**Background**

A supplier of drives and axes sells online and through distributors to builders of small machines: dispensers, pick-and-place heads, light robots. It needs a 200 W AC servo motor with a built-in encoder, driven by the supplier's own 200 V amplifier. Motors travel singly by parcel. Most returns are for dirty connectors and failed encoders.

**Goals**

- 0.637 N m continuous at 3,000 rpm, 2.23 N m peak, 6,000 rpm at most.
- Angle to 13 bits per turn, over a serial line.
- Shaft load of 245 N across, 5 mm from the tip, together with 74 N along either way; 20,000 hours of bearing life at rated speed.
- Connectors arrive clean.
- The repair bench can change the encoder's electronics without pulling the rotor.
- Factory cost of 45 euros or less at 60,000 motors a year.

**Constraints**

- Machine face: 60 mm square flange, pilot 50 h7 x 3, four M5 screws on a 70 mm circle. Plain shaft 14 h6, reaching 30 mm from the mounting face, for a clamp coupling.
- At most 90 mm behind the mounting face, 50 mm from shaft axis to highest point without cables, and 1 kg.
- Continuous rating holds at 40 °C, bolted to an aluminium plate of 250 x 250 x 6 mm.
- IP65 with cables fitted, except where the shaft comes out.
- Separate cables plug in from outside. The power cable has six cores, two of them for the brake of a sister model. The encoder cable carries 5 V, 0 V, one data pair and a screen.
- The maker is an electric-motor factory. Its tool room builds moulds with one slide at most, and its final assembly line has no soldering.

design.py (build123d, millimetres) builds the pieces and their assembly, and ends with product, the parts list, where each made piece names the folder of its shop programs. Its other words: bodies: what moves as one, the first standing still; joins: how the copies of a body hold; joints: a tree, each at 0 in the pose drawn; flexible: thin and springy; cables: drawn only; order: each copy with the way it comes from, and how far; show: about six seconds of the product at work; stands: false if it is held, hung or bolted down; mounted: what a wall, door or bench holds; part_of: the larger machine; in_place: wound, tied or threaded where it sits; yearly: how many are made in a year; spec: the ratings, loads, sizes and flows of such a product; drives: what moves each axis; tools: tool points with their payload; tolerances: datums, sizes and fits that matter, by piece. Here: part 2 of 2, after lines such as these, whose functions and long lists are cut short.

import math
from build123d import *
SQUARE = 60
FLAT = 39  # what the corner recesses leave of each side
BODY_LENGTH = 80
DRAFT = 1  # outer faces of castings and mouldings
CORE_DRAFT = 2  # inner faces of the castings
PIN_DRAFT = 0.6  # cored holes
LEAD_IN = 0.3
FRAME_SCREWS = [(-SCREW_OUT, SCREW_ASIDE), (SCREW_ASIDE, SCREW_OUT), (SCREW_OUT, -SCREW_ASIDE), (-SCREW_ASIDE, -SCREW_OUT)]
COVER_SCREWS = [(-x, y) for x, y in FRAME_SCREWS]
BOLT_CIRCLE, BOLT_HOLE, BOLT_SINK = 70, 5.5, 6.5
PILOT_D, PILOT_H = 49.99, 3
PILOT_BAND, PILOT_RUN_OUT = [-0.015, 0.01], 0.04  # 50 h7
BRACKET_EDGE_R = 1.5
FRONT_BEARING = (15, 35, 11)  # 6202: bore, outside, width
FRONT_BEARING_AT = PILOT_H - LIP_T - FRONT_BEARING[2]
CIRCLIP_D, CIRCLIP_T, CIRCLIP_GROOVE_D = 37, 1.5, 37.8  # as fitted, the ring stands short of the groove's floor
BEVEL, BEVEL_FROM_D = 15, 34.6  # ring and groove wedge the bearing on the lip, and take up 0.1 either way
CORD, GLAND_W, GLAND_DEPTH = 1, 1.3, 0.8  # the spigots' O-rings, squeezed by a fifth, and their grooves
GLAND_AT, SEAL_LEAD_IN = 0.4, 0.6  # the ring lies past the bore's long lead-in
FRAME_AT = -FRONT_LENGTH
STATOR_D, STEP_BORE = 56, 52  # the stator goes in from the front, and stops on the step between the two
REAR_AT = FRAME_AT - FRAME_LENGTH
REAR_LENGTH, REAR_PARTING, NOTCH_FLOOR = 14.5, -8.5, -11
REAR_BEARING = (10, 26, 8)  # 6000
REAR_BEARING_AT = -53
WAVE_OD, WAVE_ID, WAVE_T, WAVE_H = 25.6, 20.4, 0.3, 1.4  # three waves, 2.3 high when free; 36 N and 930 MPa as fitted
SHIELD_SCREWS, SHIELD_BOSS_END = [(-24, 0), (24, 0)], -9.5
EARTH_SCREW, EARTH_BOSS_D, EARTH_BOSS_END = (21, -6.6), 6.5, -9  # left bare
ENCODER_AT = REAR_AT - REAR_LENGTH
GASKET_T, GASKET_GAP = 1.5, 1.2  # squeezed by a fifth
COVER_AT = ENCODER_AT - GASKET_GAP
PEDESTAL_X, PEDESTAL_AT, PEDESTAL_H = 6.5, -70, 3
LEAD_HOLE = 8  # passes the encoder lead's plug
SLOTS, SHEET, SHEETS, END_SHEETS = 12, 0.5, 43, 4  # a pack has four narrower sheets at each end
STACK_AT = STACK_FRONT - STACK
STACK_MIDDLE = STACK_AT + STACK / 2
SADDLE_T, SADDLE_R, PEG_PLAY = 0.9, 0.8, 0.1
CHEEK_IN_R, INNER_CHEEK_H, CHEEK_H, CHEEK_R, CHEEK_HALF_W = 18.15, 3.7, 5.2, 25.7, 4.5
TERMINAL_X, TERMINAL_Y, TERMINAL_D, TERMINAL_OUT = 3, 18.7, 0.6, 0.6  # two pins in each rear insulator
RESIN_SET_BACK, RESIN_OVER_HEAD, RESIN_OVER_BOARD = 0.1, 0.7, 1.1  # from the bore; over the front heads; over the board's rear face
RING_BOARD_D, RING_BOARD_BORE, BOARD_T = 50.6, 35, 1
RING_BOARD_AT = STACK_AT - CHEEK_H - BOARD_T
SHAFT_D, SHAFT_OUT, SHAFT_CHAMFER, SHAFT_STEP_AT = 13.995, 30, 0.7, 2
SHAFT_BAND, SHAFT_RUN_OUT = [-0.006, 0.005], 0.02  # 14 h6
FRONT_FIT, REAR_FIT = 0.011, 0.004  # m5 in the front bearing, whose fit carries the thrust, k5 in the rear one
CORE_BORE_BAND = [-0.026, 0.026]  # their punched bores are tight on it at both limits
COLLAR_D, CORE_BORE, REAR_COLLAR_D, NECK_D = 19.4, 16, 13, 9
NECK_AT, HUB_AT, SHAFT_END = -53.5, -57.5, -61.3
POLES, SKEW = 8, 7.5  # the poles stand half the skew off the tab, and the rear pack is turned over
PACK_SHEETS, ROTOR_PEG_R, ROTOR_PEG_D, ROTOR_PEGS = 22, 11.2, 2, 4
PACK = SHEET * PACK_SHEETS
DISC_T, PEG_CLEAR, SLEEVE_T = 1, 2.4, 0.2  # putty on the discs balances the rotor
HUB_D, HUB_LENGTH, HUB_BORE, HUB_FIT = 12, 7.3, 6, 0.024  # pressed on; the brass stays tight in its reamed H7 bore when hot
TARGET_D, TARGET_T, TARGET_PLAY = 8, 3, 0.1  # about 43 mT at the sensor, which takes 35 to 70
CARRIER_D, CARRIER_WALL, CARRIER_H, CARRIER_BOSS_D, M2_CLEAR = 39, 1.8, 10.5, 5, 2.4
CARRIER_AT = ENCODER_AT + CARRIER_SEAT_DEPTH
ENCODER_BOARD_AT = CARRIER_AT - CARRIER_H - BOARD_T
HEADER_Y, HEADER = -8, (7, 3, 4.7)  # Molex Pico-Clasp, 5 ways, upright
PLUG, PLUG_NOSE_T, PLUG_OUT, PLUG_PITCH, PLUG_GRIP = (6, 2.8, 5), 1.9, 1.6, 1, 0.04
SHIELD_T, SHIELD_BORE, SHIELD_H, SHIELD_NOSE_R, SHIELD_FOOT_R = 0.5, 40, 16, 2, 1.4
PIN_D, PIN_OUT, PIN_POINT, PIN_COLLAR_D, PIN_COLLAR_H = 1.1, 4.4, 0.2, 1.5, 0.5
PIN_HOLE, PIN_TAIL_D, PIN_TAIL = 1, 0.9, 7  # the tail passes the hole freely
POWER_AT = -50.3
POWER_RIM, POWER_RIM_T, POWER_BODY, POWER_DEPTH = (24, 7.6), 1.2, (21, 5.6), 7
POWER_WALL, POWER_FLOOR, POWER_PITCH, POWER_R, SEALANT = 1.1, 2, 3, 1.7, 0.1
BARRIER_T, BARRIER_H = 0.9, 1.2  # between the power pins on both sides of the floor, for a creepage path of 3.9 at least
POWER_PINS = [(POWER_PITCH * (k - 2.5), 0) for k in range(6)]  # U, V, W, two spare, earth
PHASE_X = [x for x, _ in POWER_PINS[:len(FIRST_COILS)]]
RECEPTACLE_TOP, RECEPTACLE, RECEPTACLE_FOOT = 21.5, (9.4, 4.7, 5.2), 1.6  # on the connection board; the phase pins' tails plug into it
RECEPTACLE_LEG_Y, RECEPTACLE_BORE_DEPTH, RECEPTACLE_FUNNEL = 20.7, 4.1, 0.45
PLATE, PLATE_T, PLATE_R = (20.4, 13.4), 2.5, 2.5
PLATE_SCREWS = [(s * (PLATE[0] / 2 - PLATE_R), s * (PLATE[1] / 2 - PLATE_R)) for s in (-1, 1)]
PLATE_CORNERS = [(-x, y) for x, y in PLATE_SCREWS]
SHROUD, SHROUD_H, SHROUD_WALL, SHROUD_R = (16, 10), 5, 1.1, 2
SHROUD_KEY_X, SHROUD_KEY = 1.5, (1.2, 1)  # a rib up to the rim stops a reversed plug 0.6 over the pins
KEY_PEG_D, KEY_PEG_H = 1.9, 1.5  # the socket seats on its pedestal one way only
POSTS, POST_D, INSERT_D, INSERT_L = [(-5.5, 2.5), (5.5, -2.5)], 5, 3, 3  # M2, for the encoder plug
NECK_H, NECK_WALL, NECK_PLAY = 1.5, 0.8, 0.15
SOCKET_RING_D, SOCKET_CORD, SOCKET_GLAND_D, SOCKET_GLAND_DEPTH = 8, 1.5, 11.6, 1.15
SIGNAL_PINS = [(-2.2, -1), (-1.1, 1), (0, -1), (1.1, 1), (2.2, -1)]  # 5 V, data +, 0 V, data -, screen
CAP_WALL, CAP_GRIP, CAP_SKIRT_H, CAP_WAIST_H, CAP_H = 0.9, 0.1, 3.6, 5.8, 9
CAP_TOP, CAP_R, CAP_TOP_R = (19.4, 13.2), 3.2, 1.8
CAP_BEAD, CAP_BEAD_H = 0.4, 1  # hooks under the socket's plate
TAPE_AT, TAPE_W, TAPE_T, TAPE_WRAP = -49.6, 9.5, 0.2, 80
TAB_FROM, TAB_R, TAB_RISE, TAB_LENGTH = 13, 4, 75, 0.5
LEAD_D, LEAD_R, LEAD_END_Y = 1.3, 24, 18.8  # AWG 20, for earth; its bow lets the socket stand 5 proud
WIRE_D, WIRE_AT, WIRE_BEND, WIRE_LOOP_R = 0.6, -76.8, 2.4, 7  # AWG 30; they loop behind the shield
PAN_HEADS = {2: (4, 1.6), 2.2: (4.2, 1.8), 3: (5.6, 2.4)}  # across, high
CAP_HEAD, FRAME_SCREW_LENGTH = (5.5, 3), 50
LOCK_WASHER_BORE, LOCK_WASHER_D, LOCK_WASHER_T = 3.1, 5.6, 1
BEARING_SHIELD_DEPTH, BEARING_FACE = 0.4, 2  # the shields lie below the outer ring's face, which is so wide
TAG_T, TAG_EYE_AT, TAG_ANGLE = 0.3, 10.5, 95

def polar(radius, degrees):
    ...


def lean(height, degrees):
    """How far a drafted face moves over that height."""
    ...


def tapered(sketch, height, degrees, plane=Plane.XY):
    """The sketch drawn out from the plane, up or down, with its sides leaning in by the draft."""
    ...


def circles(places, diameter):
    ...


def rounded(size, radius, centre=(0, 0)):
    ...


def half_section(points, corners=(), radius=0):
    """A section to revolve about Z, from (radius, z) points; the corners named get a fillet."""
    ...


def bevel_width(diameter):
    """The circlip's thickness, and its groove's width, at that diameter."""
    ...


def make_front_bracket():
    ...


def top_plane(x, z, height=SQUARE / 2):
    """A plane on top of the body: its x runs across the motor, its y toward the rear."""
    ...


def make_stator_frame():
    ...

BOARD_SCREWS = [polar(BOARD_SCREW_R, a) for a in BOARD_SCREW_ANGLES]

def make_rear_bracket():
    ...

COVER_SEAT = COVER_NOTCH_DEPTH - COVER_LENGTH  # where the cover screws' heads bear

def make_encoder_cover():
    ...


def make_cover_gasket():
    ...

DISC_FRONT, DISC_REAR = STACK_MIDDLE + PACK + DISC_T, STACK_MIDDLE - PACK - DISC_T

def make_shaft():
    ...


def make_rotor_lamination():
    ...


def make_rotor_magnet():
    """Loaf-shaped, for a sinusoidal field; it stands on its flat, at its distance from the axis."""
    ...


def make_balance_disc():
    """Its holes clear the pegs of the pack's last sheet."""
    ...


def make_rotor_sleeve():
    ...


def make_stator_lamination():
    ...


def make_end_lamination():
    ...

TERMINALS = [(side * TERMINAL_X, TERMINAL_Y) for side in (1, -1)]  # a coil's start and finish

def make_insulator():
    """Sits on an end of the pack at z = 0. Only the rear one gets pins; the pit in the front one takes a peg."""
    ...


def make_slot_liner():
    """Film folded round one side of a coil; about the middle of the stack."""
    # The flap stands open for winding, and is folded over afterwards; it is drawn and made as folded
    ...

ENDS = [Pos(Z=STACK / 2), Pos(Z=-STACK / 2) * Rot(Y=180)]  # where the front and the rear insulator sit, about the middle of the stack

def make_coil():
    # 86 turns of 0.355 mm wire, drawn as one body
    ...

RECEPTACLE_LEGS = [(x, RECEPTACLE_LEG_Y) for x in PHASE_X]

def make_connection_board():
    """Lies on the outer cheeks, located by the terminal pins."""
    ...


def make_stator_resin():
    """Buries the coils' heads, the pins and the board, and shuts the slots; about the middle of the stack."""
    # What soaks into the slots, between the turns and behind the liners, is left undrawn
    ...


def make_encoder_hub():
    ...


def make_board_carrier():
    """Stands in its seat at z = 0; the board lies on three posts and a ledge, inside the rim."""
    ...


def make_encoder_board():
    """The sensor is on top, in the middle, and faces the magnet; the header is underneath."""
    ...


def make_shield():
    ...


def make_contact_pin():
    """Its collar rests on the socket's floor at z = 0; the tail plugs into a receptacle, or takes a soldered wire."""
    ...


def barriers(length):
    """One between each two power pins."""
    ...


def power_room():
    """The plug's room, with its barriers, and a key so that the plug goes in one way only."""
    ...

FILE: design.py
def make_power_socket():
    """Its rim is flush with the top of the body, at z = 0."""
    with BuildPart() as socket:
        add(tapered(rounded(POWER_RIM, POWER_R), -POWER_RIM_T, DRAFT))
        add(tapered(rounded(POWER_BODY, POWER_R), -POWER_DEPTH, PIN_DRAFT))
        add(tapered(barriers(POWER_BODY[1] - 2 * lean(POWER_DEPTH, PIN_DRAFT)), -BARRIER_H, DRAFT, Plane.XY.offset(-POWER_DEPTH)))
        add(power_room(), mode=Mode.SUBTRACT)
        with Locations(*POWER_PINS):
            Hole(PIN_HOLE / 2)
    return socket.part


def shroud_outline(inset=0):
    """The wall round the pins steps aside for the two screws' heads; inside, it has two posts and the key."""
    with BuildSketch() as outline:
        RectangleRounded(SHROUD[0] - 2 * inset, SHROUD[1] - 2 * inset, SHROUD_R - inset)
        with Locations(*PLATE_SCREWS):
            Circle(PLATE_R + inset, mode=Mode.SUBTRACT)
        if inset:
            with Locations(*POSTS):
                Circle(POST_D / 2, mode=Mode.SUBTRACT)
            with Locations((SHROUD_KEY_X, SHROUD[1] / 2 - inset)):
                RectangleRounded(SHROUD_KEY[0], 2 * SHROUD_KEY[1], LEAD_IN, mode=Mode.SUBTRACT)
    return outline.sketch


def make_encoder_socket():
    """Its plate lies on the pedestal at z = 0, located by a neck and sealed by an O-ring."""
    top = Plane.XY.offset(PLATE_T + SHROUD_H)
    with BuildPart() as socket:
        add(tapered(rounded(PLATE, PLATE_R), PLATE_T, DRAFT))
        add(tapered(shroud_outline(), SHROUD_H, PIN_DRAFT, Plane.XY.offset(PLATE_T)))
        add(tapered(shroud_outline(SHROUD_WALL), -SHROUD_H, PIN_DRAFT, top), mode=Mode.SUBTRACT)
        with BuildSketch():
            Circle(SOCKET_GLAND_D / 2)
            Circle(LEAD_HOLE / 2 - NECK_PLAY, mode=Mode.SUBTRACT)
        extrude(amount=SOCKET_GLAND_DEPTH, mode=Mode.SUBTRACT)
        with BuildSketch():
            Circle(LEAD_HOLE / 2 - NECK_PLAY)
            Circle(LEAD_HOLE / 2 - NECK_PLAY - NECK_WALL, mode=Mode.SUBTRACT)
        extrude(amount=-NECK_H)
        add(tapered(circles(PLATE_CORNERS[:1], KEY_PEG_D), -KEY_PEG_H, CORE_DRAFT))
        with Locations(top):
            with Locations(*POSTS):
                Hole(INSERT_D / 2, INSERT_L + 1)
            with Locations(*SIGNAL_PINS):
                Hole(PIN_HOLE / 2)
            with Locations(*PLATE_SCREWS):
                Hole(M2_CLEAR / 2)
    return socket.part


# ================================================================ cap and tape
def cap_form(inset, grip=0):
    """The cap's outside, or with an inset its inside."""
    skirt = [size + 2 * (CAP_WALL - inset - grip) for size in PLATE]
    top = [size - 2 * inset for size in CAP_TOP]
    levels = ((skirt, -CAP_BEAD_H, -lean(CAP_BEAD_H, DRAFT)), (skirt, CAP_SKIRT_H, lean(CAP_SKIRT_H, DRAFT)), (top, CAP_WAIST_H, 0), (top, CAP_H - inset, lean(CAP_H - CAP_WAIST_H, DRAFT)))
    with BuildPart() as form:
        for (length, width), z, draft in levels:
            with BuildSketch(Plane.XY.offset(z)):
                RectangleRounded(length - 2 * draft, width - 2 * draft, CAP_R - inset - draft)
        loft(ruled=True)
        fillet(form.faces().sort_by(Axis.Z)[-1].edges(), CAP_TOP_R - inset)
    return form.part


def make_socket_cap():
    """The socket's plate stands on z = 0; the bead below it has a lead-in of 30 degrees."""
    with BuildPart() as cap:
        add(cap_form(0))
        with BuildPart(mode=Mode.PRIVATE) as room:
            add(cap_form(CAP_WALL, CAP_GRIP))
            split(bisect_by=Plane.XY, keep=Keep.TOP)
            for z, bead in ((-CAP_BEAD_H, 0), (lean(CAP_BEAD, 60) - CAP_BEAD_H, CAP_BEAD), (0, CAP_BEAD)):
                with BuildSketch(Plane.XY.offset(z)):
                    RectangleRounded(*[size - 2 * bead for size in PLATE], PLATE_R - bead)
            loft(ruled=True)
        add(room.part, mode=Mode.SUBTRACT)
    return cap.part


TAPE_FROM = BRACKET_EDGE_R - FLAT / 2


def make_socket_tape():
    """Lies on z = 0, along X: one end wraps the bracket's edge, the other stands up as a tab."""
    middle = TAPE_T / 2
    with BuildPart() as tape:
        with BuildLine(Plane.XZ) as path:
            CenterArc((TAPE_FROM, -BRACKET_EDGE_R), BRACKET_EDGE_R + middle, 90 + TAPE_WRAP, -TAPE_WRAP)
            Line((TAPE_FROM, middle), (TAB_FROM, middle))
            x, z = polar(TAB_R + middle, TAB_RISE - 90)
            CenterArc((TAB_FROM, TAPE_T + TAB_R), TAB_R + middle, -90, TAB_RISE)
            PolarLine((TAB_FROM + x, TAPE_T + TAB_R + z), TAB_LENGTH, TAB_RISE)
        with BuildSketch(Plane.YZ.offset(TAB_FROM)):
            with Locations((0, middle)):
                Rectangle(TAPE_W, TAPE_T)
        sweep(path=path.wire())
    return tape.part


# ================================================================ bought parts
def make_bearing_ring(size, outer):
    """A shielded ball bearing's inner ring, or its outer ring with balls and shields."""
    bore, outside, width = size
    split, ball = bore + 0.32 * (outside - bore), 0.3 * (outside - bore)
    with BuildPart() as ring:
        with BuildSketch():
            Circle((outside if outer else split) / 2)
            Circle((split + 0.5 if outer else bore) / 2, mode=Mode.SUBTRACT)
        extrude(amount=width)
        chamfer(ring.edges().filter_by(GeomType.CIRCLE).group_by(SortBy.RADIUS)[-1 if outer else 0], LEAD_IN)
        if outer:
            with Locations((0, 0, 0), (0, 0, width)):
                Cylinder(outside / 2 - BEARING_FACE, 2 * BEARING_SHIELD_DEPTH, mode=Mode.SUBTRACT)
        with Locations((0, 0, width / 2)):  # the balls' track runs in the inner ring's groove
            Torus((bore + outside) / 4, ball / 2 + (0 if outer else 0.02), mode=Mode.ADD if outer else Mode.SUBTRACT)
    return ring.part


def make_circlip(lug=5.4, back=3.4, hole=2.5, gap=6.8):
    """Its flat side bears on the bearing at z = 0."""
    outer = CIRCLIP_D / 2
    reach, across = outer - lug + hole, gap / 2 + hole
    turn = math.asin(across / reach)
    with BuildPart() as ring:
        with BuildSketch() as flat:
            Circle(outer + back)
            with Locations((0, -0.2 * back)):
                Circle(outer - 0.8 * back, mode=Mode.SUBTRACT)  # off centre: the ring thins towards its lugs
            with Locations(Rot(Z=math.degrees(turn)) * Pos(-gap / 4, -outer)):
                Rectangle(2 * hole + gap / 2, 2 * lug)
            mirror(about=Plane.YZ)
            Circle(outer, mode=Mode.INTERSECT)
            Rectangle(gap, 2 * outer, align=(Align.CENTER, Align.MAX), mode=Mode.SUBTRACT)
            fillet(flat.vertices(), 0.2 * back)
            with Locations(*[(side * across, -reach * math.cos(turn)) for side in (-1, 1)]):
                Circle(hole / 2, mode=Mode.SUBTRACT)  # for the pliers
        extrude(amount=-CIRCLIP_T)
        bevel = [(BEVEL_FROM_D / 2, -CIRCLIP_T), (CIRCLIP_GROOVE_D / 2, -CIRCLIP_T), (CIRCLIP_GROOVE_D / 2, -bevel_width(CIRCLIP_GROOVE_D))]
        revolve(half_section(bevel), Axis.Z, mode=Mode.SUBTRACT)
    return ring.part


def make_wave_washer():
    wave = (WAVE_H - WAVE_T) / 2
    rims = [Edge.make_spline([(*polar(d / 2, a), wave + wave * math.cos(math.radians(3 * a))) for a in range(0, 360, 10)], periodic=True) for d in (WAVE_ID, WAVE_OD)]
    with BuildPart() as washer:
        extrude(Face.make_surface_from_curves(*rims), amount=WAVE_T, dir=(0, 0, 1))
    return washer.part


def make_o_ring(bore, cord=CORD):
    with BuildPart() as ring:
        Torus((bore + cord) / 2, cord / 2)
    return ring.part


def make_pan_screw(d, length, point=0.12):
    """Cross-recessed; point is the length of the tip's cone, in diameters."""
    head_d, head_h = PAN_HEADS[d]
    tip = d / 2 - min(point, 0.4) * d
    with BuildPart() as screw:
        with BuildSketch(Plane.XZ):
            with BuildLine():
                Polyline((0.29 * head_d, head_h), (0, head_h), (0, -length), (tip, -length), (d / 2, point * d - length), (d / 2, 0), (head_d / 2, 0), (head_d / 2, 0.45 * head_h))
                RadiusArc((head_d / 2, 0.45 * head_h), (0.29 * head_d, head_h), -0.8 * head_h)
            make_face()
        revolve(axis=Axis.Z)
        for plane in (Plane.XZ, Plane.YZ):
            with BuildSketch(plane):
                Polygon((-0.15 * d, 0.4 * head_h), (0.15 * d, 0.4 * head_h), (0.5 * d, head_h), (-0.5 * d, head_h), align=None)
            extrude(amount=0.1 * d, both=True, mode=Mode.SUBTRACT)
    return screw.part


def make_frame_screw():
    with BuildPart() as screw:
        with BuildSketch():
            Circle(CAP_HEAD[0] / 2)
        extrude(amount=CAP_HEAD[1])
        with BuildSketch():
            Circle(3 / 2)  # M3
        extrude(amount=-FRAME_SCREW_LENGTH)
        rims = screw.edges().sort_by(Axis.Z)
        chamfer([rims[0], rims[-1]], LEAD_IN)
        with BuildSketch(Plane.XY.offset(CAP_HEAD[1])):
            RegularPolygon(2.5 / 2, 6, major_radius=False)
        extrude(amount=-1.65, mode=Mode.SUBTRACT)
    return screw.part


def make_terminal_pin():
    """Pointed at both ends."""
    with BuildPart() as pin:
        with BuildSketch():
            Circle(TERMINAL_D / 2)
        extrude(amount=CHEEK_H - SADDLE_T + BOARD_T + TERMINAL_OUT)
        chamfer(pin.edges().filter_by(GeomType.CIRCLE), PIN_POINT)
    return pin.part


def make_receptacle():
    """Its foot stands on the board's rear face, at z = 0; its three mouths look up."""
    width, height, length = RECEPTACLE
    with BuildPart() as receptacle:
        with Locations((PHASE_X[1], RECEPTACLE_TOP)):
            Box(width, RECEPTACLE_FOOT, RESIN_OVER_BOARD, align=(Align.CENTER, Align.MAX, Align.MAX))
            with Locations((0, 0, -RESIN_OVER_BOARD)):
                Box(width, height, length, align=(Align.CENTER, Align.MAX, Align.MAX))
        extrude(circles(RECEPTACLE_LEGS, TERMINAL_D), amount=BOARD_T)
        with Locations(*[top_plane(x, POWER_AT - RING_BOARD_AT, RECEPTACLE_TOP) for x in PHASE_X]):
            CounterSinkHole(PIN_TAIL_D / 2, PIN_TAIL_D / 2 + RECEPTACLE_FUNNEL, RECEPTACLE_BORE_DEPTH, 60)
    return receptacle.part


def make_spring_washer():
    with BuildPart() as washer:
        with BuildSketch():
            Circle(LOCK_WASHER_D / 2)
            Circle(LOCK_WASHER_BORE / 2, mode=Mode.SUBTRACT)
        extrude(amount=LOCK_WASHER_T)
        with Locations(Location((LOCK_WASHER_D / 2, 0, LOCK_WASHER_T / 2), (30, 0, 0))):
            Box(3, 0.22, 4, mode=Mode.SUBTRACT)  # the slanting split
    return washer.part


def make_earth_tag():
    with BuildPart() as tag:
        with BuildSketch():
            Circle(5.5 / 2)
            with Locations((TAG_EYE_AT / 2, 0)):
                SlotCenterToCenter(TAG_EYE_AT, 3)
            Circle(3.2 / 2, mode=Mode.SUBTRACT)
            with Locations((TAG_EYE_AT, 0)):
                Circle(1.4 / 2, mode=Mode.SUBTRACT)
        extrude(amount=TAG_T)
    return tag.part


def make_insert():
    with BuildPart() as insert:
        with BuildSketch():
            Circle(INSERT_D / 2)
            Circle(2 / 2, mode=Mode.SUBTRACT)  # M2
        extrude(amount=-INSERT_L)
    return insert.part


def make_encoder_magnet():
    with BuildPart() as magnet:
        with BuildSketch():
            Circle(TARGET_D / 2)
        extrude(amount=TARGET_T)
        chamfer(magnet.edges().filter_by(GeomType.CIRCLE), 0.2)
    return magnet.part


def plug_outline(grip=0):
    """A rib on one side keys the plug."""
    with BuildSketch() as outline:
        Rectangle(PLUG[0] - grip, PLUG_NOSE_T)
        with Locations((0, PLUG_NOSE_T / 2)):
            Rectangle(PLUG[0] / 2, 0.5)
    return outline.sketch


def make_header():
    with BuildPart() as header:
        Box(*HEADER, align=(Align.CENTER, Align.CENTER, Align.MAX))
        extrude(Plane.XY.offset(-HEADER[2]) * plug_outline(PLUG_GRIP), amount=PLUG[2] - PLUG_OUT, mode=Mode.SUBTRACT)
    return header.part


def make_plug():
    with BuildPart() as plug:
        extrude(plug_outline(), amount=PLUG[2])
        Box(*PLUG[:2], PLUG_OUT, align=(Align.CENTER, Align.CENTER, Align.MIN))
    return plug.part


# ================================================================ assembly
MOTOR = Plane(origin=(0, 0, SQUARE / 2), x_dir=(0, 1, 0), z_dir=(1, 0, 0)).location
BACKWARD = Rot(Y=180)
POWER = MOTOR * top_plane(0, POWER_AT).location
SIGNAL = MOTOR * top_plane(PEDESTAL_X, PEDESTAL_AT, SQUARE / 2 + PEDESTAL_H).location
TEETH = [Rot(Z=360 / SLOTS * k) for k in range(SLOTS)]
ROWS = [Rot(), BACKWARD]  # the front and the rear pack of the rotor lie back to back
END_LAYERS = [*range(END_SHEETS), *range(SHEETS - END_SHEETS, SHEETS)]
MIDDLE_LAYERS = range(END_SHEETS, SHEETS - END_SHEETS)
MAGNET_ANGLES = [SKEW / 2 + 360 / POLES * k for k in range(POLES)]
EARTH_AT = REAR_AT + EARTH_BOSS_END
PLUG_AT = ENCODER_BOARD_AT - HEADER[2] - PLUG_OUT


def at(station, x=0, y=0):
    return MOTOR * Pos(x, y, station)


if __name__ == "__main__":
    stator_lamination, insulator, liner, coil = make_stator_lamination(), make_insulator(), make_slot_liner(), make_coil()
    end_lamination, terminal_pin = make_end_lamination(), make_terminal_pin()
    rotor_lamination, magnet, disc, pin = make_rotor_lamination(), make_rotor_magnet(), make_balance_disc(), make_contact_pin()
    lock_washer, insert = make_spring_washer(), make_insert()
    frame_screw, cover_screw, earth_screw = make_frame_screw(), make_pan_screw(3, 25), make_pan_screw(3, 6)
    board_screw, shield_screw, socket_screw = make_pan_screw(2, 16), make_pan_screw(2, 5), make_pan_screw(2.2, 9.5, 0.8)
    assembly = Compound(children=[
        at(0) * make_front_bracket(),  # Front bracket-1
        at(FRAME_AT) * make_stator_frame(),  # Stator frame-1
        at(REAR_AT) * make_rear_bracket(),  # Rear bracket-1
        at(COVER_AT) * make_encoder_cover(),  # Encoder cover-1
        at(COVER_AT - (GASKET_T - GASKET_GAP) / 2) * make_cover_gasket(),  # Cover gasket-1
        at(FRAME_AT - GLAND_AT - GLAND_W / 2) * make_o_ring(STATOR_D - 2 * CORD),  # Front O-ring-1
        at(REAR_AT - GLAND_AT - GLAND_W / 2) * make_o_ring(STATOR_D - 2 * CORD),  # Rear O-ring-1
        *[at(REAR_AT + NOTCH_FLOOR, *p) * BACKWARD * lock_washer for p in FRAME_SCREWS],  # Lock washer
        *[at(REAR_AT + NOTCH_FLOOR - LOCK_WASHER_T, *p) * BACKWARD * frame_screw for p in FRAME_SCREWS],  # Frame screw
        *[at(COVER_AT + COVER_SEAT, *p) * BACKWARD * cover_screw for p in COVER_SCREWS],  # Cover screw
        *[at(STACK_AT + SHEET * k) * tooth * stator_lamination for tooth in TEETH for k in MIDDLE_LAYERS],  # Stator lamination
        *[at(STACK_AT + SHEET * k) * tooth * end_lamination for tooth in TEETH for k in END_LAYERS],  # End lamination
        *[at(STACK_MIDDLE) * tooth * end * insulator for tooth in TEETH for end in ENDS],  # Insulator
        *[at(STACK_MIDDLE) * tooth * ENDS[1] * Pos(*p, SADDLE_T) * terminal_pin for tooth in TEETH for p in TERMINALS],  # Terminal pin
        *[at(STACK_MIDDLE) * tooth * way * liner for tooth in TEETH for way in (Rot(), BACKWARD)],  # Slot liner
        *[at(STACK_MIDDLE) * tooth * coil for tooth in TEETH],  # Coil
        at(STACK_MIDDLE) * make_stator_resin(),  # Stator resin-1
        at(RING_BOARD_AT) * make_connection_board(),  # Connection board-1
        at(RING_BOARD_AT) * make_receptacle(),  # Phase receptacle-1
        at(0) * make_shaft(),  # Shaft-1
        *[at(STACK_MIDDLE) * row * Pos(Z=SHEET * k) * rotor_lamination for row in ROWS for k in range(PACK_SHEETS)],  # Rotor lamination
        *[at(STACK_MIDDLE) * row * Pos(Z=PACK / 2) * Rot(Z=a) * magnet for row in ROWS for a in MAGNET_ANGLES],  # Rotor magnet
        *[at(STACK_MIDDLE) * row * Pos(Z=PACK) * disc for row in ROWS],  # Balance disc
        at(DISC_REAR) * make_rotor_sleeve(),  # Rotor sleeve-1
        at(FRONT_BEARING_AT) * make_bearing_ring(FRONT_BEARING, True),  # Front bearing outer ring-1
        at(FRONT_BEARING_AT) * make_bearing_ring(FRONT_BEARING, False),  # Front bearing inner ring-1
        at(FRONT_BEARING_AT) * make_circlip(),  # Circlip-1
        at(REAR_BEARING_AT) * make_bearing_ring(REAR_BEARING, True),  # Rear bearing outer ring-1
        at(REAR_BEARING_AT) * make_bearing_ring(REAR_BEARING, False),  # Rear bearing inner ring-1
        at(REAR_BEARING_AT - WAVE_H) * make_wave_washer(),  # Wave washer-1
        at(HUB_AT) * make_encoder_hub(),  # Encoder hub-1
        at(HUB_AT - HUB_LENGTH) * make_encoder_magnet(),  # Encoder magnet-1
        at(CARRIER_AT) * make_board_carrier(),  # Board carrier-1
        at(ENCODER_BOARD_AT) * make_encoder_board(),  # Encoder board-1
        *[at(ENCODER_BOARD_AT, *p) * BACKWARD * board_screw for p in BOARD_SCREWS],  # Board screw
        at(ENCODER_BOARD_AT, 0, HEADER_Y) * make_header(),  # Header-1
        at(PLUG_AT, 0, HEADER_Y) * make_plug(),  # Lead plug-1
        at(ENCODER_AT) * make_shield(),  # Shield-1
        *[at(ENCODER_AT - SHIELD_T, *p) * BACKWARD * shield_screw for p in SHIELD_SCREWS],  # Shield screw
        at(EARTH_AT, *EARTH_SCREW) * Rot(Z=TAG_ANGLE) * make_earth_tag(),  # Earth tag-1
        at(EARTH_AT + TAG_T, *EARTH_SCREW) * lock_washer,  # Lock washer-5
        at(EARTH_AT + TAG_T + LOCK_WASHER_T, *EARTH_SCREW) * earth_screw,  # Earth screw-1
        POWER * make_power_socket(),  # Power socket-1
        *[POWER * Pos(*p, POWER_FLOOR - POWER_DEPTH) * pin for p in POWER_PINS],  # Contact pin
        MOTOR * top_plane(0, TAPE_AT).location * make_socket_tape(),  # Socket tape-1
        SIGNAL * make_encoder_socket(),  # Encoder socket-1
        *[SIGNAL * Pos(*p, PLATE_T) * pin for p in SIGNAL_PINS],  # Contact pin
        *[SIGNAL * Pos(*p, PLATE_T + SHROUD_H) * insert for p in POSTS],  # Insert
        SIGNAL * Pos(0, 0, SOCKET_GLAND_DEPTH / 2) * make_o_ring(SOCKET_RING_D, SOCKET_CORD),  # Socket O-ring-1
        *[SIGNAL * Pos(*p, PLATE_T) * socket_screw for p in PLATE_SCREWS],  # Socket screw
        SIGNAL * make_socket_cap(),  # Socket cap-1
    ])


# ================================================================ product
def copies(name, first, last=None):
    """Names of the copies first to last, or of all when only their count is given."""
    return [f"{name}-{k}" for k in (range(first, last + 1) if last else range(1, first + 1))]


FRONT, REAR, ABOVE = [1, 0, 0], [-1, 0, 0], [0, 0, 1]


def put(names, way=None, travel=30):
    step = {"put": [names] if isinstance(names, str) else names}
    return step | {"from": way, "travel": travel} if way else step


def outward(degrees):
    """The way from the axis at that angle, anticlockwise from the motor's X."""
    return [0, *polar(1, degrees)]


def stack(tooth):
    """A segment's sheets, from the rear."""
    ends = copies("End lamination", len(END_LAYERS) * tooth + 1, len(END_LAYERS) * (tooth + 1))
    return [*ends[:END_SHEETS], *copies("Stator lamination", len(MIDDLE_LAYERS) * tooth + 1, len(MIDDLE_LAYERS) * (tooth + 1)), *ends[END_SHEETS:]]


def pack(name, sheets, way):
    """The die locks each sheet on the last, and delivers the pack as one part."""
    return {"group": name, "steps": [put(sheets[0]), *[put(sheet, way, 2) for sheet in sheets[1:]]]}


def pair(name, tooth):
    return copies(name, 2 * tooth + 1, 2 * tooth + 2)


def wound_segment(tooth):
    front, rear = pair("Insulator", tooth)
    return {"group": f"segment {tooth + 1}", "steps": [
        put(f"@stator pack {tooth + 1}"), put(front, FRONT, 15), put(rear, REAR, 15), put(pair("Terminal pin", tooth), REAR, 10),
        *[put(liner, outward(360 / SLOTS * tooth + side), 10) for liner, side in zip(pair("Slot liner", tooth), (0, 180))],
        {"put": [f"Coil-{tooth + 1}"], "in_place": "wound"}]}


def point(x, y, station):
    return [station, x, y + SQUARE / 2]


def cable(d, colour, course):
    """course: (x, y, station) and the direction there, in the motor's frame."""
    return {"d": d, "finish": f"{colour} plastic", "through": [["stator", point(*place), [w, u, v]] for place, (u, v, w) in course]}


def earth_lead(pin):
    """From the tag, in a bow along the wall, to the side of the pin's tail."""
    x, y = polar(TAG_EYE_AT, TAG_ANGLE)
    return cable(LEAD_D, "green", [
        ((EARTH_SCREW[0] + x, EARTH_SCREW[1] + y, EARTH_AT + TAG_T + LEAD_D / 2), (*polar(1, TAG_ANGLE), 0)),
        ((*polar(LEAD_R, 42), POWER_AT + LEAD_D), (*polar(1, 42 + 90), 0)),
        ((POWER_PINS[pin][0] + PIN_TAIL_D / 2, LEAD_END_Y, POWER_AT), (-1, 0, 0))])


def encoder_wire(pin, colour):
    """From the plug down, round a loop that lets the cover lie beside the motor, over the shield's edge, and up to its pin's tail."""
    aside, low, over = (pin - 2) * PLUG_PITCH, HEADER_Y - WIRE_BEND, SHIELD_BORE / 2 + SHIELD_T + 3
    x, station, r = PEDESTAL_X + SIGNAL_PINS[pin][0], PEDESTAL_AT - SIGNAL_PINS[pin][1], WIRE_LOOP_R + aside
    return cable(WIRE_D, colour, [
        ((-aside, HEADER_Y, PLUG_AT), (0, 0, -1)), ((-aside, low, WIRE_AT), (0, -1, 0)), ((WIRE_LOOP_R, low - r, WIRE_AT), (1, 0, 0)),
        ((WIRE_LOOP_R + r, low, WIRE_AT), (0, 1, 0)), ((x, over - WIRE_BEND, WIRE_AT), (0, 1, 0)), ((x, over, WIRE_AT + WIRE_BEND), (0, 0, 1)),
        ((x, over, station - WIRE_BEND), (0, 0, 1)), ((x, over + WIRE_BEND, station), (0, 1, 0)),
        ((x, SQUARE / 2 + PEDESTAL_H + PLATE_T - PIN_TAIL, station), (0, 1, 0))])


def limits(diameter, z, size, **words):
    """The limits of a round face about the axis, on the size as drawn."""
    return {"at": [diameter / 2, 0, z], "size": size, **words}


ROTOR_SHEETS, MAGNETS = copies("Rotor lamination", 2 * PACK_SHEETS), copies("Rotor magnet", 2 * POLES)
ROTOR_PACKS = [ROTOR_SHEETS[:PACK_SHEETS], ROTOR_SHEETS[PACK_SHEETS:]]

product = {
    "name": "AC servo motor 200 W",
    "yearly": 60000,
    "pieces": {
        # The mounting face and the pilot's rim are turned after painting, and are bare
        "Front bracket": {"folder": "front_bracket", "material": "aluminium A380", "finish": "#3a3a3d paint"},
        "Stator frame": {"folder": "stator_frame", "material": "aluminium 6063-T6", "finish": "#3a3a3d paint"},
        "Rear bracket": {"folder": "rear_bracket", "material": "aluminium A380", "finish": "#3a3a3d paint"},
        "Encoder cover": {"folder": "encoder_cover", "material": "PBT-GF30 V0", "finish": "#3a3a3d plastic"},
        "Cover gasket": {"folder": "cover_gasket", "material": "rubber NBR", "finish": "black rubber"},
        "Stator lamination": {"folder": "stator_lamination", "material": "electrical steel M400-50A", "finish": "grey steel"},
        "End lamination": {"folder": "end_lamination", "material": "electrical steel M400-50A", "finish": "grey steel"},
        "Insulator": {"folder": "insulator", "material": "PBT-GF30 V0", "finish": "#e8e2cf plastic"},
        "Slot liner": {"folder": "slot_liner", "material": "PET", "finish": "#f2efe6 plastic", "flexible": True},
        "Connection board": {"folder": "connection_board", "material": "FR4", "finish": "green"},
        "Shaft": {"folder": "shaft", "material": "steel C45", "finish": "bright steel"},
        "Rotor lamination": {"folder": "rotor_lamination", "material": "electrical steel M400-50A", "finish": "grey steel"},
        "Balance disc": {"folder": "balance_disc", "material": "aluminium 5052-H32", "finish": "aluminium"},
        "Rotor sleeve": {"folder": "rotor_sleeve", "material": "stainless steel 304", "finish": "stainless steel"},
        "Encoder hub": {"folder": "encoder_hub", "material": "brass C360", "finish": "brass"},
        "Board carrier": {"folder": "board_carrier", "material": "PBT-GF30 V0", "finish": "black plastic"},
        "Encoder board": {"folder": "encoder_board", "material": "FR4", "finish": "green"},
        "Shield": {"folder": "shield", "material": "steel DC01", "finish": "zinc steel"},
        "Power socket": {"folder": "power_socket", "material": "PBT-GF30 V0", "finish": "black plastic"},
        "Encoder socket": {"folder": "encoder_socket", "material": "PBT-GF30 V0", "finish": "black plastic"},
        "Contact pin": {"folder": "contact_pin", "material": "brass C260", "finish": "gold"},
        "Socket cap": {"folder": "socket_cap", "material": "TPE", "finish": "#2e2d30 plastic"},
        "Socket tape": {"bought": "self-adhesive polyester tape, 9.5 mm wide, 40 mm off the roll", "material": "PET", "finish": "white plastic", "grams": 0.1, "flexible": True},
        "Coil": {"bought": "enamelled copper winding wire 0.355 mm, grade 1, class F, 86 turns", "material": "copper", "finish": "copper", "grams": 5},
        "Terminal pin": {"bought": "barbed coil terminal pin 0.6 x 5.9, tinned bronze wire", "material": "phosphor bronze", "finish": "tinned", "grams": 0.015},
        "Phase receptacle": {"bought": "right-angle board receptacle connector, 3 contacts at 3 mm for 0.9 mm pins, 250 V 6 A, 125 C, CTI 600", "material": "PA6-GF30 V0", "finish": "#efe9d8 plastic", "grams": 0.5},
        "Stator resin": {"bought": "heat-conducting epoxy potting resin", "material": "epoxy resin", "finish": "#4a3a2a plastic", "grams": 11},
        "Rotor magnet": {"bought": "neodymium loaf magnet N48SH 11 x 3 x 10.6, nickel-plated", "material": "neodymium", "finish": "nickel", "grams": 2.1},  # north and south in turn; magnetised once fitted
        "Encoder magnet": {"bought": "MAGNET 8x3"},  # N42SH, poled across its diameter
        "Front bearing outer ring": {"bought": "BEARING 6202"},  # shielded, clearance C3
        "Front bearing inner ring": {"bought": "BEARING 6202"},
        "Rear bearing outer ring": {"bought": "BEARING 6000"},  # shielded
        "Rear bearing inner ring": {"bought": "BEARING 6000"},
        "Circlip": {"bought": "bevelled bore circlip 35 x 1.5, 15 degrees", "material": "spring steel", "finish": "blackened spring steel", "grams": 3.3, "flexible": True},
        "Wave washer": {"bought": "wave spring washer for bearing 6000, 25.6 x 20.4 x 0.3, free height 2.3, 36 N at 1.4", "material": "spring steel", "finish": "bright steel", "grams": 0.44, "flexible": True},
        "Front O-ring": {"bought": "ORING 54x1"},
        "Rear O-ring": {"bought": "ORING 54x1"},
        "Socket O-ring": {"bought": "ORING 8x1.5"},
        "Frame screw": {"bought": "ISO4762 M3x50", "finish": "zinc steel"},  # 0.7 N m

        "Cover screw": {"bought": "ISO7045 M3x25", "finish": "blackened steel"},  # 0.3 N m; its black is a zinc plating
        "Earth screw": {"bought": "ISO7045 M3x6"},
        "Board screw": {"bought": "ISO7045 M2x16"},
        "Shield screw": {"bought": "ISO7045 M2x5"},
        "Socket screw": {"bought": "TAPPING 2.2x9.5"},
        "Insert": {"bought": "INSERT M2x3"},
        "Lock washer": {"bought": "spring lock washer M3, DIN 7980, 3.1 x 5.6 x 1", "material": "zinc steel", "finish": "zinc steel", "grams": 0.1},
        "Earth tag": {"bought": "solder tag M3, straight", "material": "brass, tinned", "finish": "tinned", "grams": 0.1},
        "Header": {"bought": "Molex Pico-Clasp connector header 501331-0507, 5 pins, 50 V 1 A, 105 C", "material": "PA6", "finish": "#efe9d8 plastic", "grams": 0.1},
        "Lead plug": {"bought": "Molex Pico-Clasp connector plug 501330-0500, 5 crimp contacts, 50 V 1 A, 105 C", "material": "PBT", "finish": "white plastic", "grams": 0.1},
    },
    "bodies": {
        "stator": ["Front bracket-1"],
        "rotor": ["Shaft-1", *ROTOR_SHEETS, *MAGNETS, *copies("Balance disc", 2), "Rotor sleeve-1",
                  "Front bearing inner ring-1", "Rear bearing inner ring-1", "Encoder hub-1", "Encoder magnet-1"],
    },
    "joins": [
        *[[a, b, "press"] for sheets in [*map(stack, range(SLOTS)), *ROTOR_PACKS] for a, b in zip(sheets, sheets[1:])],  # pegs in pits
        *[[stack(tooth)[-1], "Stator resin-1", "glue"] for tooth in range(SLOTS)],
        *[[name, "Stator resin-1", "glue"] for name in ["Stator frame-1", *copies("Coil", SLOTS), *copies("Insulator", 2 * SLOTS), *copies("Slot liner", 2 * SLOTS)]],
        *[[name, other, how] for tooth in range(SLOTS) for name in pair("Terminal pin", tooth)
          for other, how in ((pair("Insulator", tooth)[1], "press"), (f"Coil-{tooth + 1}", "solder"), ("Connection board-1", "solder"))],
        ["Phase receptacle-1", "Connection board-1", "solder"],
        ["Connection board-1", "Stator resin-1", "glue"],
        *[[name, "Shaft-1", "press"] for name in [*ROTOR_SHEETS, *copies("Balance disc", 2), "Front bearing inner ring-1", "Rear bearing inner ring-1", "Encoder hub-1"]],
        ["Front bearing outer ring-1", "Front bracket-1", "glue"],  # retaining compound
        *[[name, ROTOR_PACKS[k // POLES][PACK_SHEETS // 2], "glue"] for k, name in enumerate(MAGNETS)],
        *[[name, "Rotor sleeve-1", "glue"] for name in copies("Balance disc", 2)],
        ["Encoder magnet-1", "Encoder hub-1", "glue"],
        ["Header-1", "Encoder board-1", "solder"],
        ["Lead plug-1", "Header-1", "press"],  # held by its contacts and friction lock, and can be pulled
        *[[name, "Power socket-1", "press"] for name in copies("Contact pin", 6)],
        *[[name, "Encoder socket-1", "press"] for name in copies("Contact pin", 7, 11)],
        *[[name, "Encoder socket-1", "press"] for name in copies("Insert", 2)],  # knurled, and melted in
        ["Power socket-1", "Rear bracket-1", "glue"],  # sealant
        # Thread locker, of a grade that a driver undoes
        *[[name, "Rear bracket-1", "glue"] for name in [*copies("Cover screw", 4), *copies("Board screw", 3), *copies("Shield screw", 2)]],
        # Tape and cap guard the sockets in transit; they are pulled off, and the cables' plugs take their place
        *[["Socket tape-1", name, "glue"] for name in ("Power socket-1", "Rear bracket-1")],
        ["Socket cap-1", "Encoder socket-1", "snap"],
    ],
    "joints": [{"name": "shaft", "type": "hinge", "on": "stator", "moves": "rotor", "at": point(0, 0, 0), "axis": FRONT}],
    # 0.435 N m/A when cold; hot, 0.65 N m at 1.6 A and 2.28 N m at 5.8 A. At 6,000 rpm the back EMF is 160 V.
    "drives": [{"joint": "shaft", "by": ["Coil-1", "Rotor magnet-3"], "rated": 0.637, "peak": 2.23, "speed": 36000, "brake": False}],
    "tools": [{"on": "Shaft-1", "at": point(0, 0, SHAFT_OUT - 5), "payload_kg": 25}],  # the rating is 245 N across the shaft, not a mass
    # The amplifier stands in a cabinet; it has the mains fuses and the stop input, and guards against overload. There is no brake.
    # Power: three phases from the amplifier, up to 200 V, 1.6 A rated and 5.8 A peak. Power socket pins 1 to 3, phase receptacle,
    #   connection board, terminal pins, four coils in series to the star. Pin 6 and the green lead earth the rear bracket,
    #   and through bare joint faces the frame and the front bracket. Pins 4 and 5 are spare.
    # Encoder: 5 V from the amplifier, under 0.15 A. Encoder socket, five wires (5 V, data +, 0 V, data -, screen), plug and
    #   header, encoder board, whose RS-485 driver sends the angle back on the data pair. The screen goes on through the pad
    #   under the lowest board screw to the rear bracket.
    "cables": [earth_lead(5), *[encoder_wire(pin, colour) for pin, colour in enumerate(("red", "blue", "black", "white", "grey"))]],
    "order": [
        *[pack(f"stator pack {tooth + 1}", stack(tooth), FRONT) for tooth in range(SLOTS)],
        *[wound_segment(tooth) for tooth in range(SLOTS)],
        {"group": "connection board", "steps": [put("Connection board-1"), put("Phase receptacle-1", REAR, 10)]},
        {"group": "stator", "steps": [
            put("@segment 1"), *[put(f"@segment {k + 1}", REAR, 35) for k in range(1, SLOTS)],
            put("Stator frame-1", REAR, 45),  # the mandrel holds a tooth in line with the frame's top
            put("@connection board", REAR, 10), {"put": ["Stator resin-1"], "in_place": "poured"}, put("Rear O-ring-1", REAR, 10)]},
        pack("front rotor pack", ROTOR_PACKS[0], FRONT),
        pack("rear rotor pack", ROTOR_PACKS[1], REAR),
        {"group": "rotor", "steps": [
            put("Shaft-1"), put("Balance disc-1", REAR, 50), put("@front rotor pack", REAR, 50), put("@rear rotor pack", REAR, 40), put("Balance disc-2", REAR),
            *[put(name, outward(a), 10) for name, a in zip(MAGNETS, [*MAGNET_ANGLES, *[180 - a for a in MAGNET_ANGLES]])],
            put("Rotor sleeve-1", REAR, 50), put(["Rear bearing inner ring-1", "Rear bearing outer ring-1"], REAR),
            put("Encoder hub-1", REAR, 10)]},  # the bare shaft stands on the press's anvil
        {"group": "power socket", "steps": [put("Power socket-1"), put(copies("Contact pin", 6), ABOVE, 15)]},  # with its earth lead
        # The earth lead passes through the window, and the socket waits in it, 5 proud, until the bracket is screwed on.
        {"group": "rear bracket", "steps": [
            put("Rear bracket-1"), put("Earth tag-1", FRONT, 15), put("Lock washer-5", FRONT, 15), put("Earth screw-1", FRONT, 20), put("Wave washer-1", FRONT, 20)]},
        {"group": "encoder board", "steps": [put("Encoder board-1"), put("Header-1", REAR, 10)]},
        {"group": "encoder socket", "steps": [
            put("Encoder socket-1"), put(copies("Insert", 2), ABOVE, 10), put(copies("Contact pin", 7, 11), ABOVE, 15), put("Socket O-ring-1", [0, 0, -1], 10)]},
        {"group": "cover", "steps": [
            put("Encoder cover-1"), put("@encoder socket", ABOVE, 15), put(copies("Socket screw", 2), ABOVE, 15), put("Cover gasket-1", FRONT, 10)]},
        put("Front bracket-1"),
        put(["Front bearing inner ring-1", "Front bearing outer ring-1"], REAR, 20),
        put("Circlip-1", REAR, 10),
        put("Front O-ring-1", REAR, 10),
        put("@rotor", REAR, 50),  # a sleeve over the hub pushes on the rear inner ring; the front one is backed through the pilot
        put("@stator", REAR, 60),
        put("@rear bracket", REAR),
        put(copies("Lock washer", 4), REAR, 10),
        put(copies("Frame screw", 4), REAR, 60),
        put("@power socket", ABOVE, 15),  # pressed home, its phase pins plug into the receptacle
        put("Encoder magnet-1", REAR, 10),
        put("Board carrier-1", REAR, 15),
        put("@encoder board", REAR, 10),
        put(copies("Board screw", 3), REAR, 25),
        put("Shield-1", REAR, 20),
        put(copies("Shield screw", 2), REAR, 25),
        put("Lead plug-1", REAR, 10),
        put("@cover", REAR),
        put(copies("Cover screw", 4), REAR, 35),
        # The motor is now turned against a reference encoder; the memory keeps the sensor's error curve and the commutation offset.
        put("Socket cap-1", ABOVE, 12),
        put("Socket tape-1", ABOVE, 10),
    ],
    "show": [*[{"move": {"shaft": 90 * k}, "seconds": 0.6} for k in (1, 2, 3)],
             {"move": {"shaft": 1440}, "seconds": 2.2, "steady": True}, {"move": {"shaft": 0}, "seconds": 2}],
    "tolerances": {
        "Front bracket": {"features": [limits(PILOT_D, PILOT_H / 2, PILOT_BAND, position=PILOT_RUN_OUT)]},
        "Shaft": {"features": [
            limits(SHAFT_D, SHAFT_OUT / 2, SHAFT_BAND, position=SHAFT_RUN_OUT),
            limits(FRONT_BEARING[0] + FRONT_FIT, FRONT_BEARING_AT + FRONT_BEARING[2] / 2, "js5"),  # 15 m5
            limits(REAR_BEARING[0] + REAR_FIT, REAR_BEARING_AT + REAR_BEARING[2] / 2, "js5"),  # 10 k5
            limits(HUB_BORE + HUB_FIT, (HUB_AT + SHAFT_END) / 2, "js5")]},
        "Rotor lamination": {"features": [limits(CORE_BORE, SHEET / 2, CORE_BORE_BAND)]},
        "Balance disc": {"features": [limits(CORE_BORE, DISC_T / 2, CORE_BORE_BAND)]},
    },
    "stands": False,
    "mounted": ["Front bracket-1"],
    "part_of": "machine axis",
    "spec": {
        # The volts are the amplifier's output; IP65 holds with both plugs fitted, and not at the shaft's opening
        "size": [SHAFT_OUT + BODY_LENGTH, SQUARE, None], "grams": 900, "volts": 200, "watts": 200, "ip": 65,
        "mates": [["Front bracket-1", f"PCD {BOLT_CIRCLE}"]],
        "loads": [{"on": "Shaft-1", "newtons": 245, "way": [0, 0, -1], "at": point(0, 0, SHAFT_OUT - 5)},
                  {"on": "Shaft-1", "newtons": 74, "way": REAR, "at": point(0, 0, SHAFT_OUT)},
                  {"joint": "shaft", "newton_metres": 2.23}],
    },
}
